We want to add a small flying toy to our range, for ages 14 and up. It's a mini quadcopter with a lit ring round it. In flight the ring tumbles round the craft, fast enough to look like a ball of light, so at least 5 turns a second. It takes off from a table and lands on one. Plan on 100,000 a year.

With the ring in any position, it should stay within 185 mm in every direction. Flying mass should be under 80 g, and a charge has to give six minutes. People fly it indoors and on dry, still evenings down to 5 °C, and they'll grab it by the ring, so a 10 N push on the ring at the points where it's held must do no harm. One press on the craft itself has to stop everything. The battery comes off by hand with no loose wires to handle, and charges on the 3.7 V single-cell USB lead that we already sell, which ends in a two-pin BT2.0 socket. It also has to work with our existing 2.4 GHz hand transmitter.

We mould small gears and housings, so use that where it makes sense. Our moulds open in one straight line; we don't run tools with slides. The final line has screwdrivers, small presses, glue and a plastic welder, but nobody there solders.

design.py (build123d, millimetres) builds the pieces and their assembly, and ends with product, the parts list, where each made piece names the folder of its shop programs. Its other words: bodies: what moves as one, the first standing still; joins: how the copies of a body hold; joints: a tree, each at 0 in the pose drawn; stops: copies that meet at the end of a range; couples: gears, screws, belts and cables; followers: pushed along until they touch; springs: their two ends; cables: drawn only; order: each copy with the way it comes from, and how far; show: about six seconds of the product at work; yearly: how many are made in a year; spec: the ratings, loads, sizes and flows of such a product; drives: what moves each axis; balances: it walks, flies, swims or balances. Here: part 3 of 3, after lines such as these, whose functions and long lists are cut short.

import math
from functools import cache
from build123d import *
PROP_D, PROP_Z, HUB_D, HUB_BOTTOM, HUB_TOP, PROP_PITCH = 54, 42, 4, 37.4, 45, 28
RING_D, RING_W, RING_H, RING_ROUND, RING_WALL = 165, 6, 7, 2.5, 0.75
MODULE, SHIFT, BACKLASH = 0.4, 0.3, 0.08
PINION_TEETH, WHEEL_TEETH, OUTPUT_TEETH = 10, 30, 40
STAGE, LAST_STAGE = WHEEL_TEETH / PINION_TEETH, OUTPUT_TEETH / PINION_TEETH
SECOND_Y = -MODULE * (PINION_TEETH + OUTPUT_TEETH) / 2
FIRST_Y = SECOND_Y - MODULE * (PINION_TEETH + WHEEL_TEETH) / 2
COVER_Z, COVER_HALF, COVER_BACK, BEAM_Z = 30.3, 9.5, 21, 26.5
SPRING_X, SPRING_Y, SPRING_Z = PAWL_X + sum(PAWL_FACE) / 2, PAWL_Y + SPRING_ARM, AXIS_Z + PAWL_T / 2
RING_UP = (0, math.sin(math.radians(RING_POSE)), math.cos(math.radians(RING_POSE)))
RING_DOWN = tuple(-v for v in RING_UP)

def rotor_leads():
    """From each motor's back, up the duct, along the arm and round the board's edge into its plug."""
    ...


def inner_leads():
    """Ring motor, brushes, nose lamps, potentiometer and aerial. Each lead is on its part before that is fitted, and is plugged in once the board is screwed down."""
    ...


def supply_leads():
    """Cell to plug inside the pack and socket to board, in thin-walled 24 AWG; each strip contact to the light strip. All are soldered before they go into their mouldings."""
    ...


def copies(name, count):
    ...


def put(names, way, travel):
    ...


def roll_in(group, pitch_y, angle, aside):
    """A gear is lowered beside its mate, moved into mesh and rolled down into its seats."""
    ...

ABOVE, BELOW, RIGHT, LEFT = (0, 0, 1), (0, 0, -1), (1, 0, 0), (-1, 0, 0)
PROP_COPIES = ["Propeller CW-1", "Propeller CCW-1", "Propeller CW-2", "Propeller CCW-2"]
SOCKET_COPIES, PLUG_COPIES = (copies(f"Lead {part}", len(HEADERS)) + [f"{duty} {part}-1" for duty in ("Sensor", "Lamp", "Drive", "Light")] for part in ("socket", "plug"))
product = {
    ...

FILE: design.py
    "couples": [
        {"follows": "second gear", "drive": "ring", "ratio": -LAST_STAGE, "between": ["Second gear-1", "Output gear-1"]},
        {"follows": "first gear", "drive": "second gear", "ratio": -STAGE, "between": ["First gear-1", "Second gear-1"]},
        {"follows": "pinion", "drive": "first gear", "ratio": -STAGE, "between": ["Pinion-1", "First gear-1"]},
    ],
    "followers": [{"joint": "pawl", "between": ["Pawl-1", "Output gear-1"], "toward": -1}],
    "stops": [{"joint": "pawl", "at": 0, "between": ["Pawl-1", "Lower body-1"]}],
    "springs": [{"copy": "Pawl spring-1", "from": ["frame", [SPRING_X, SPRING_Y, COVER_Z]], "to": ["pawl", [SPRING_X, SPRING_Y, SPRING_Z]]}],
    "drives": [
        *[{"joint": f"rotor {k}", "by": [f"Rotor motor-{k}", f"Rotor shaft-{k}"], "rated": 0.001, "peak": 0.0015, "speed": 28000 * 6} for k in (1, 2, 3, 4)],
        {"joint": "ring", "by": ["Ring motor-1", "Ring motor shaft-1"], "rated": 0.005, "peak": 0.01, "speed": 360 * 6},
    ],
    # Rails: VBAT, 3.7 V from the cell through plug and socket, 4.2 A in hover and 9.4 A at most; +3V3 from U5, 40 mA, for processor U1, gyro U2, radio U3, barometer U7 and the potentiometer.
    # Rotor motors 1 to 4: Q1 to Q4 (5.7 A), by a pair of leads in each arm and a 2.5 A plug. Each lifts 28 g at full throttle (28000 rpm, 1.3 mN m, 2.2 A) and hovers at 22000 rpm and 0.8 mN m.
    # Ring motor, 0.3 A, 0.5 A stalled: bridge Q7 to Q10 (0.63 A) with Q13, by its own pair and the drive plug. U1 runs the ring only above 0.5 m by the barometer, and parks it on the way down. Potentiometer: an analogue input of U1, by three leads.
    # Light strip, 0.25 A: resettable fuse F1 (0.35 A) and high-side switch Q5, by the light plug, brushes, slip collars, struts and strip contacts; both struts are dead when it is off. Nose lamps, 10 mA each: Q6, by a pair each, both in the lamp plug.
    # The power switch is the stop button: it toggles latch U6, which shuts U5 down without the processor, so that all gates fall low and every motor stops. Off, the craft draws under 10 uA.
    "cables": rotor_leads() + inner_leads() + supply_leads(),
    "order": [
        {"put": ["Lower body-1"]},
        *[put([f"Rotor motor-{k}", f"Rotor shaft-{k}"], ABOVE, 15) for k in (1, 2, 3, 4)],
        put(copies("Motor collar", 4), ABOVE, 20),
        {"group": "ring motor", "steps": [{"put": ["Ring motor-1", "Ring motor shaft-1"]}, put(["Pinion-1"], LEFT, 5)]},
        put(["@ring motor"], ABOVE, 15),
        *[{"group": name.lower(), "steps": [{"put": [f"{name}-1"]}, put([f"Gear pin-{k}"], RIGHT, 12)]} for k, name in enumerate(("First gear", "Second gear", "Pawl"), 1)],
        *[roll_in(name, y - MODULE * WHEEL_TEETH / 2, 10, (1, 0.4)) for name, y in (("first gear", FIRST_Y), ("second gear", SECOND_Y))],
        *[{"group": f"strut {k}", "steps": [{"put": [f"Strut-{k}"]}, put([f"Slip collar-{k}"], way, 12), put([f"Shaft core-{k}"], way, 12)]} for k, way in ((1, LEFT), (2, RIGHT))],
        {"group": "cross shaft", "steps": [{"put": ["@strut 2"]}, put(["Potentiometer-1", "Potentiometer rotor-1"], RIGHT, 10), put(["Output gear-1"], RIGHT, 6), put(["@strut 1"], RIGHT, 6)]},
        roll_in("cross shaft", -MODULE * OUTPUT_TEETH / 2, 14, (0.8, 0.6)),
        {"put": ["@pawl"], "path": [[0, 0, 1.2], [0, 0.6, 0], [0, 0, 15]]}, put(["Pawl spring-1"], ABOVE, 10), put(copies("Nose lamp", 2), ABOVE, 8),
        {"group": "cover", "steps": [{"put": ["Gear cover-1"]}, put(copies("Brush", 2), BELOW, 8), put(copies("Brush screw", 2), BELOW, 8)]},
        put(["@cover"], ABOVE, 12), put(copies("Cover screw", 4), ABOVE, 8),
        {"group": "board", "steps": [{"put": ["Flight board-1"]}, put(SOCKET_COPIES, ABOVE, 5), put(["Power switch-1", "Power switch key-1"], ABOVE, 5), put(["Barometer foam-1"], ABOVE, 5)]},
        put(["@board", "Battery socket-1"], ABOVE, 8),  # the socket hangs on the board's supply leads
        put(copies("Board screw", 2), ABOVE, 8), put(PLUG_COPIES[:-2], ABOVE, 2), put(PLUG_COPIES[-2:], RIGHT, 3),
        {"group": "canopy", "steps": [{"put": ["Canopy-1"]}, put(["Tail trim-1"], ABOVE, 8)]},
        put(["@canopy"], ABOVE, 22), put(copies("Body screw", 5), BELOW, 20),
        {"group": "light ring", "steps": [{"put": ["Lower ring-1"]}, put(["Light strip-1", *copies("Strip contact", 2)], RING_UP, 8), put(["Upper ring-1"], RING_UP, 8), put(copies("Rim screw", 4), RING_UP, 8)]},
        put(["@light ring"], RING_DOWN, 35), put(copies("Clamp cap", 2), RING_UP, 10), put(copies("Clamp screw", 4), RING_UP, 8),
        put(PROP_COPIES, ABOVE, 8),
        {"group": "battery", "steps": [{"put": ["Battery door-1"]}, put(["Cell-1", "Battery plug-1"], ABOVE, 12), put(["Battery lid-1"], ABOVE, 8)]},
        put(["@battery"], BELOW, 15),
    ],
    "show": [
        {"light": True, "seconds": 0.5},
        {"move": {f"rotor {k}": 1440 for k in (1, 2, 3, 4)}, "seconds": 1.5, "steady": True},
        {"move": {"ring": 720, **{f"rotor {k}": 5400 for k in (1, 2, 3, 4)}}, "seconds": 4, "steady": True},
    ],
    "spec": {"size": [RING_D, RING_D, HUB_TOP], "grams": 70, "volts": 3.7, "watts": 14, "run_hours": 0.1},
}
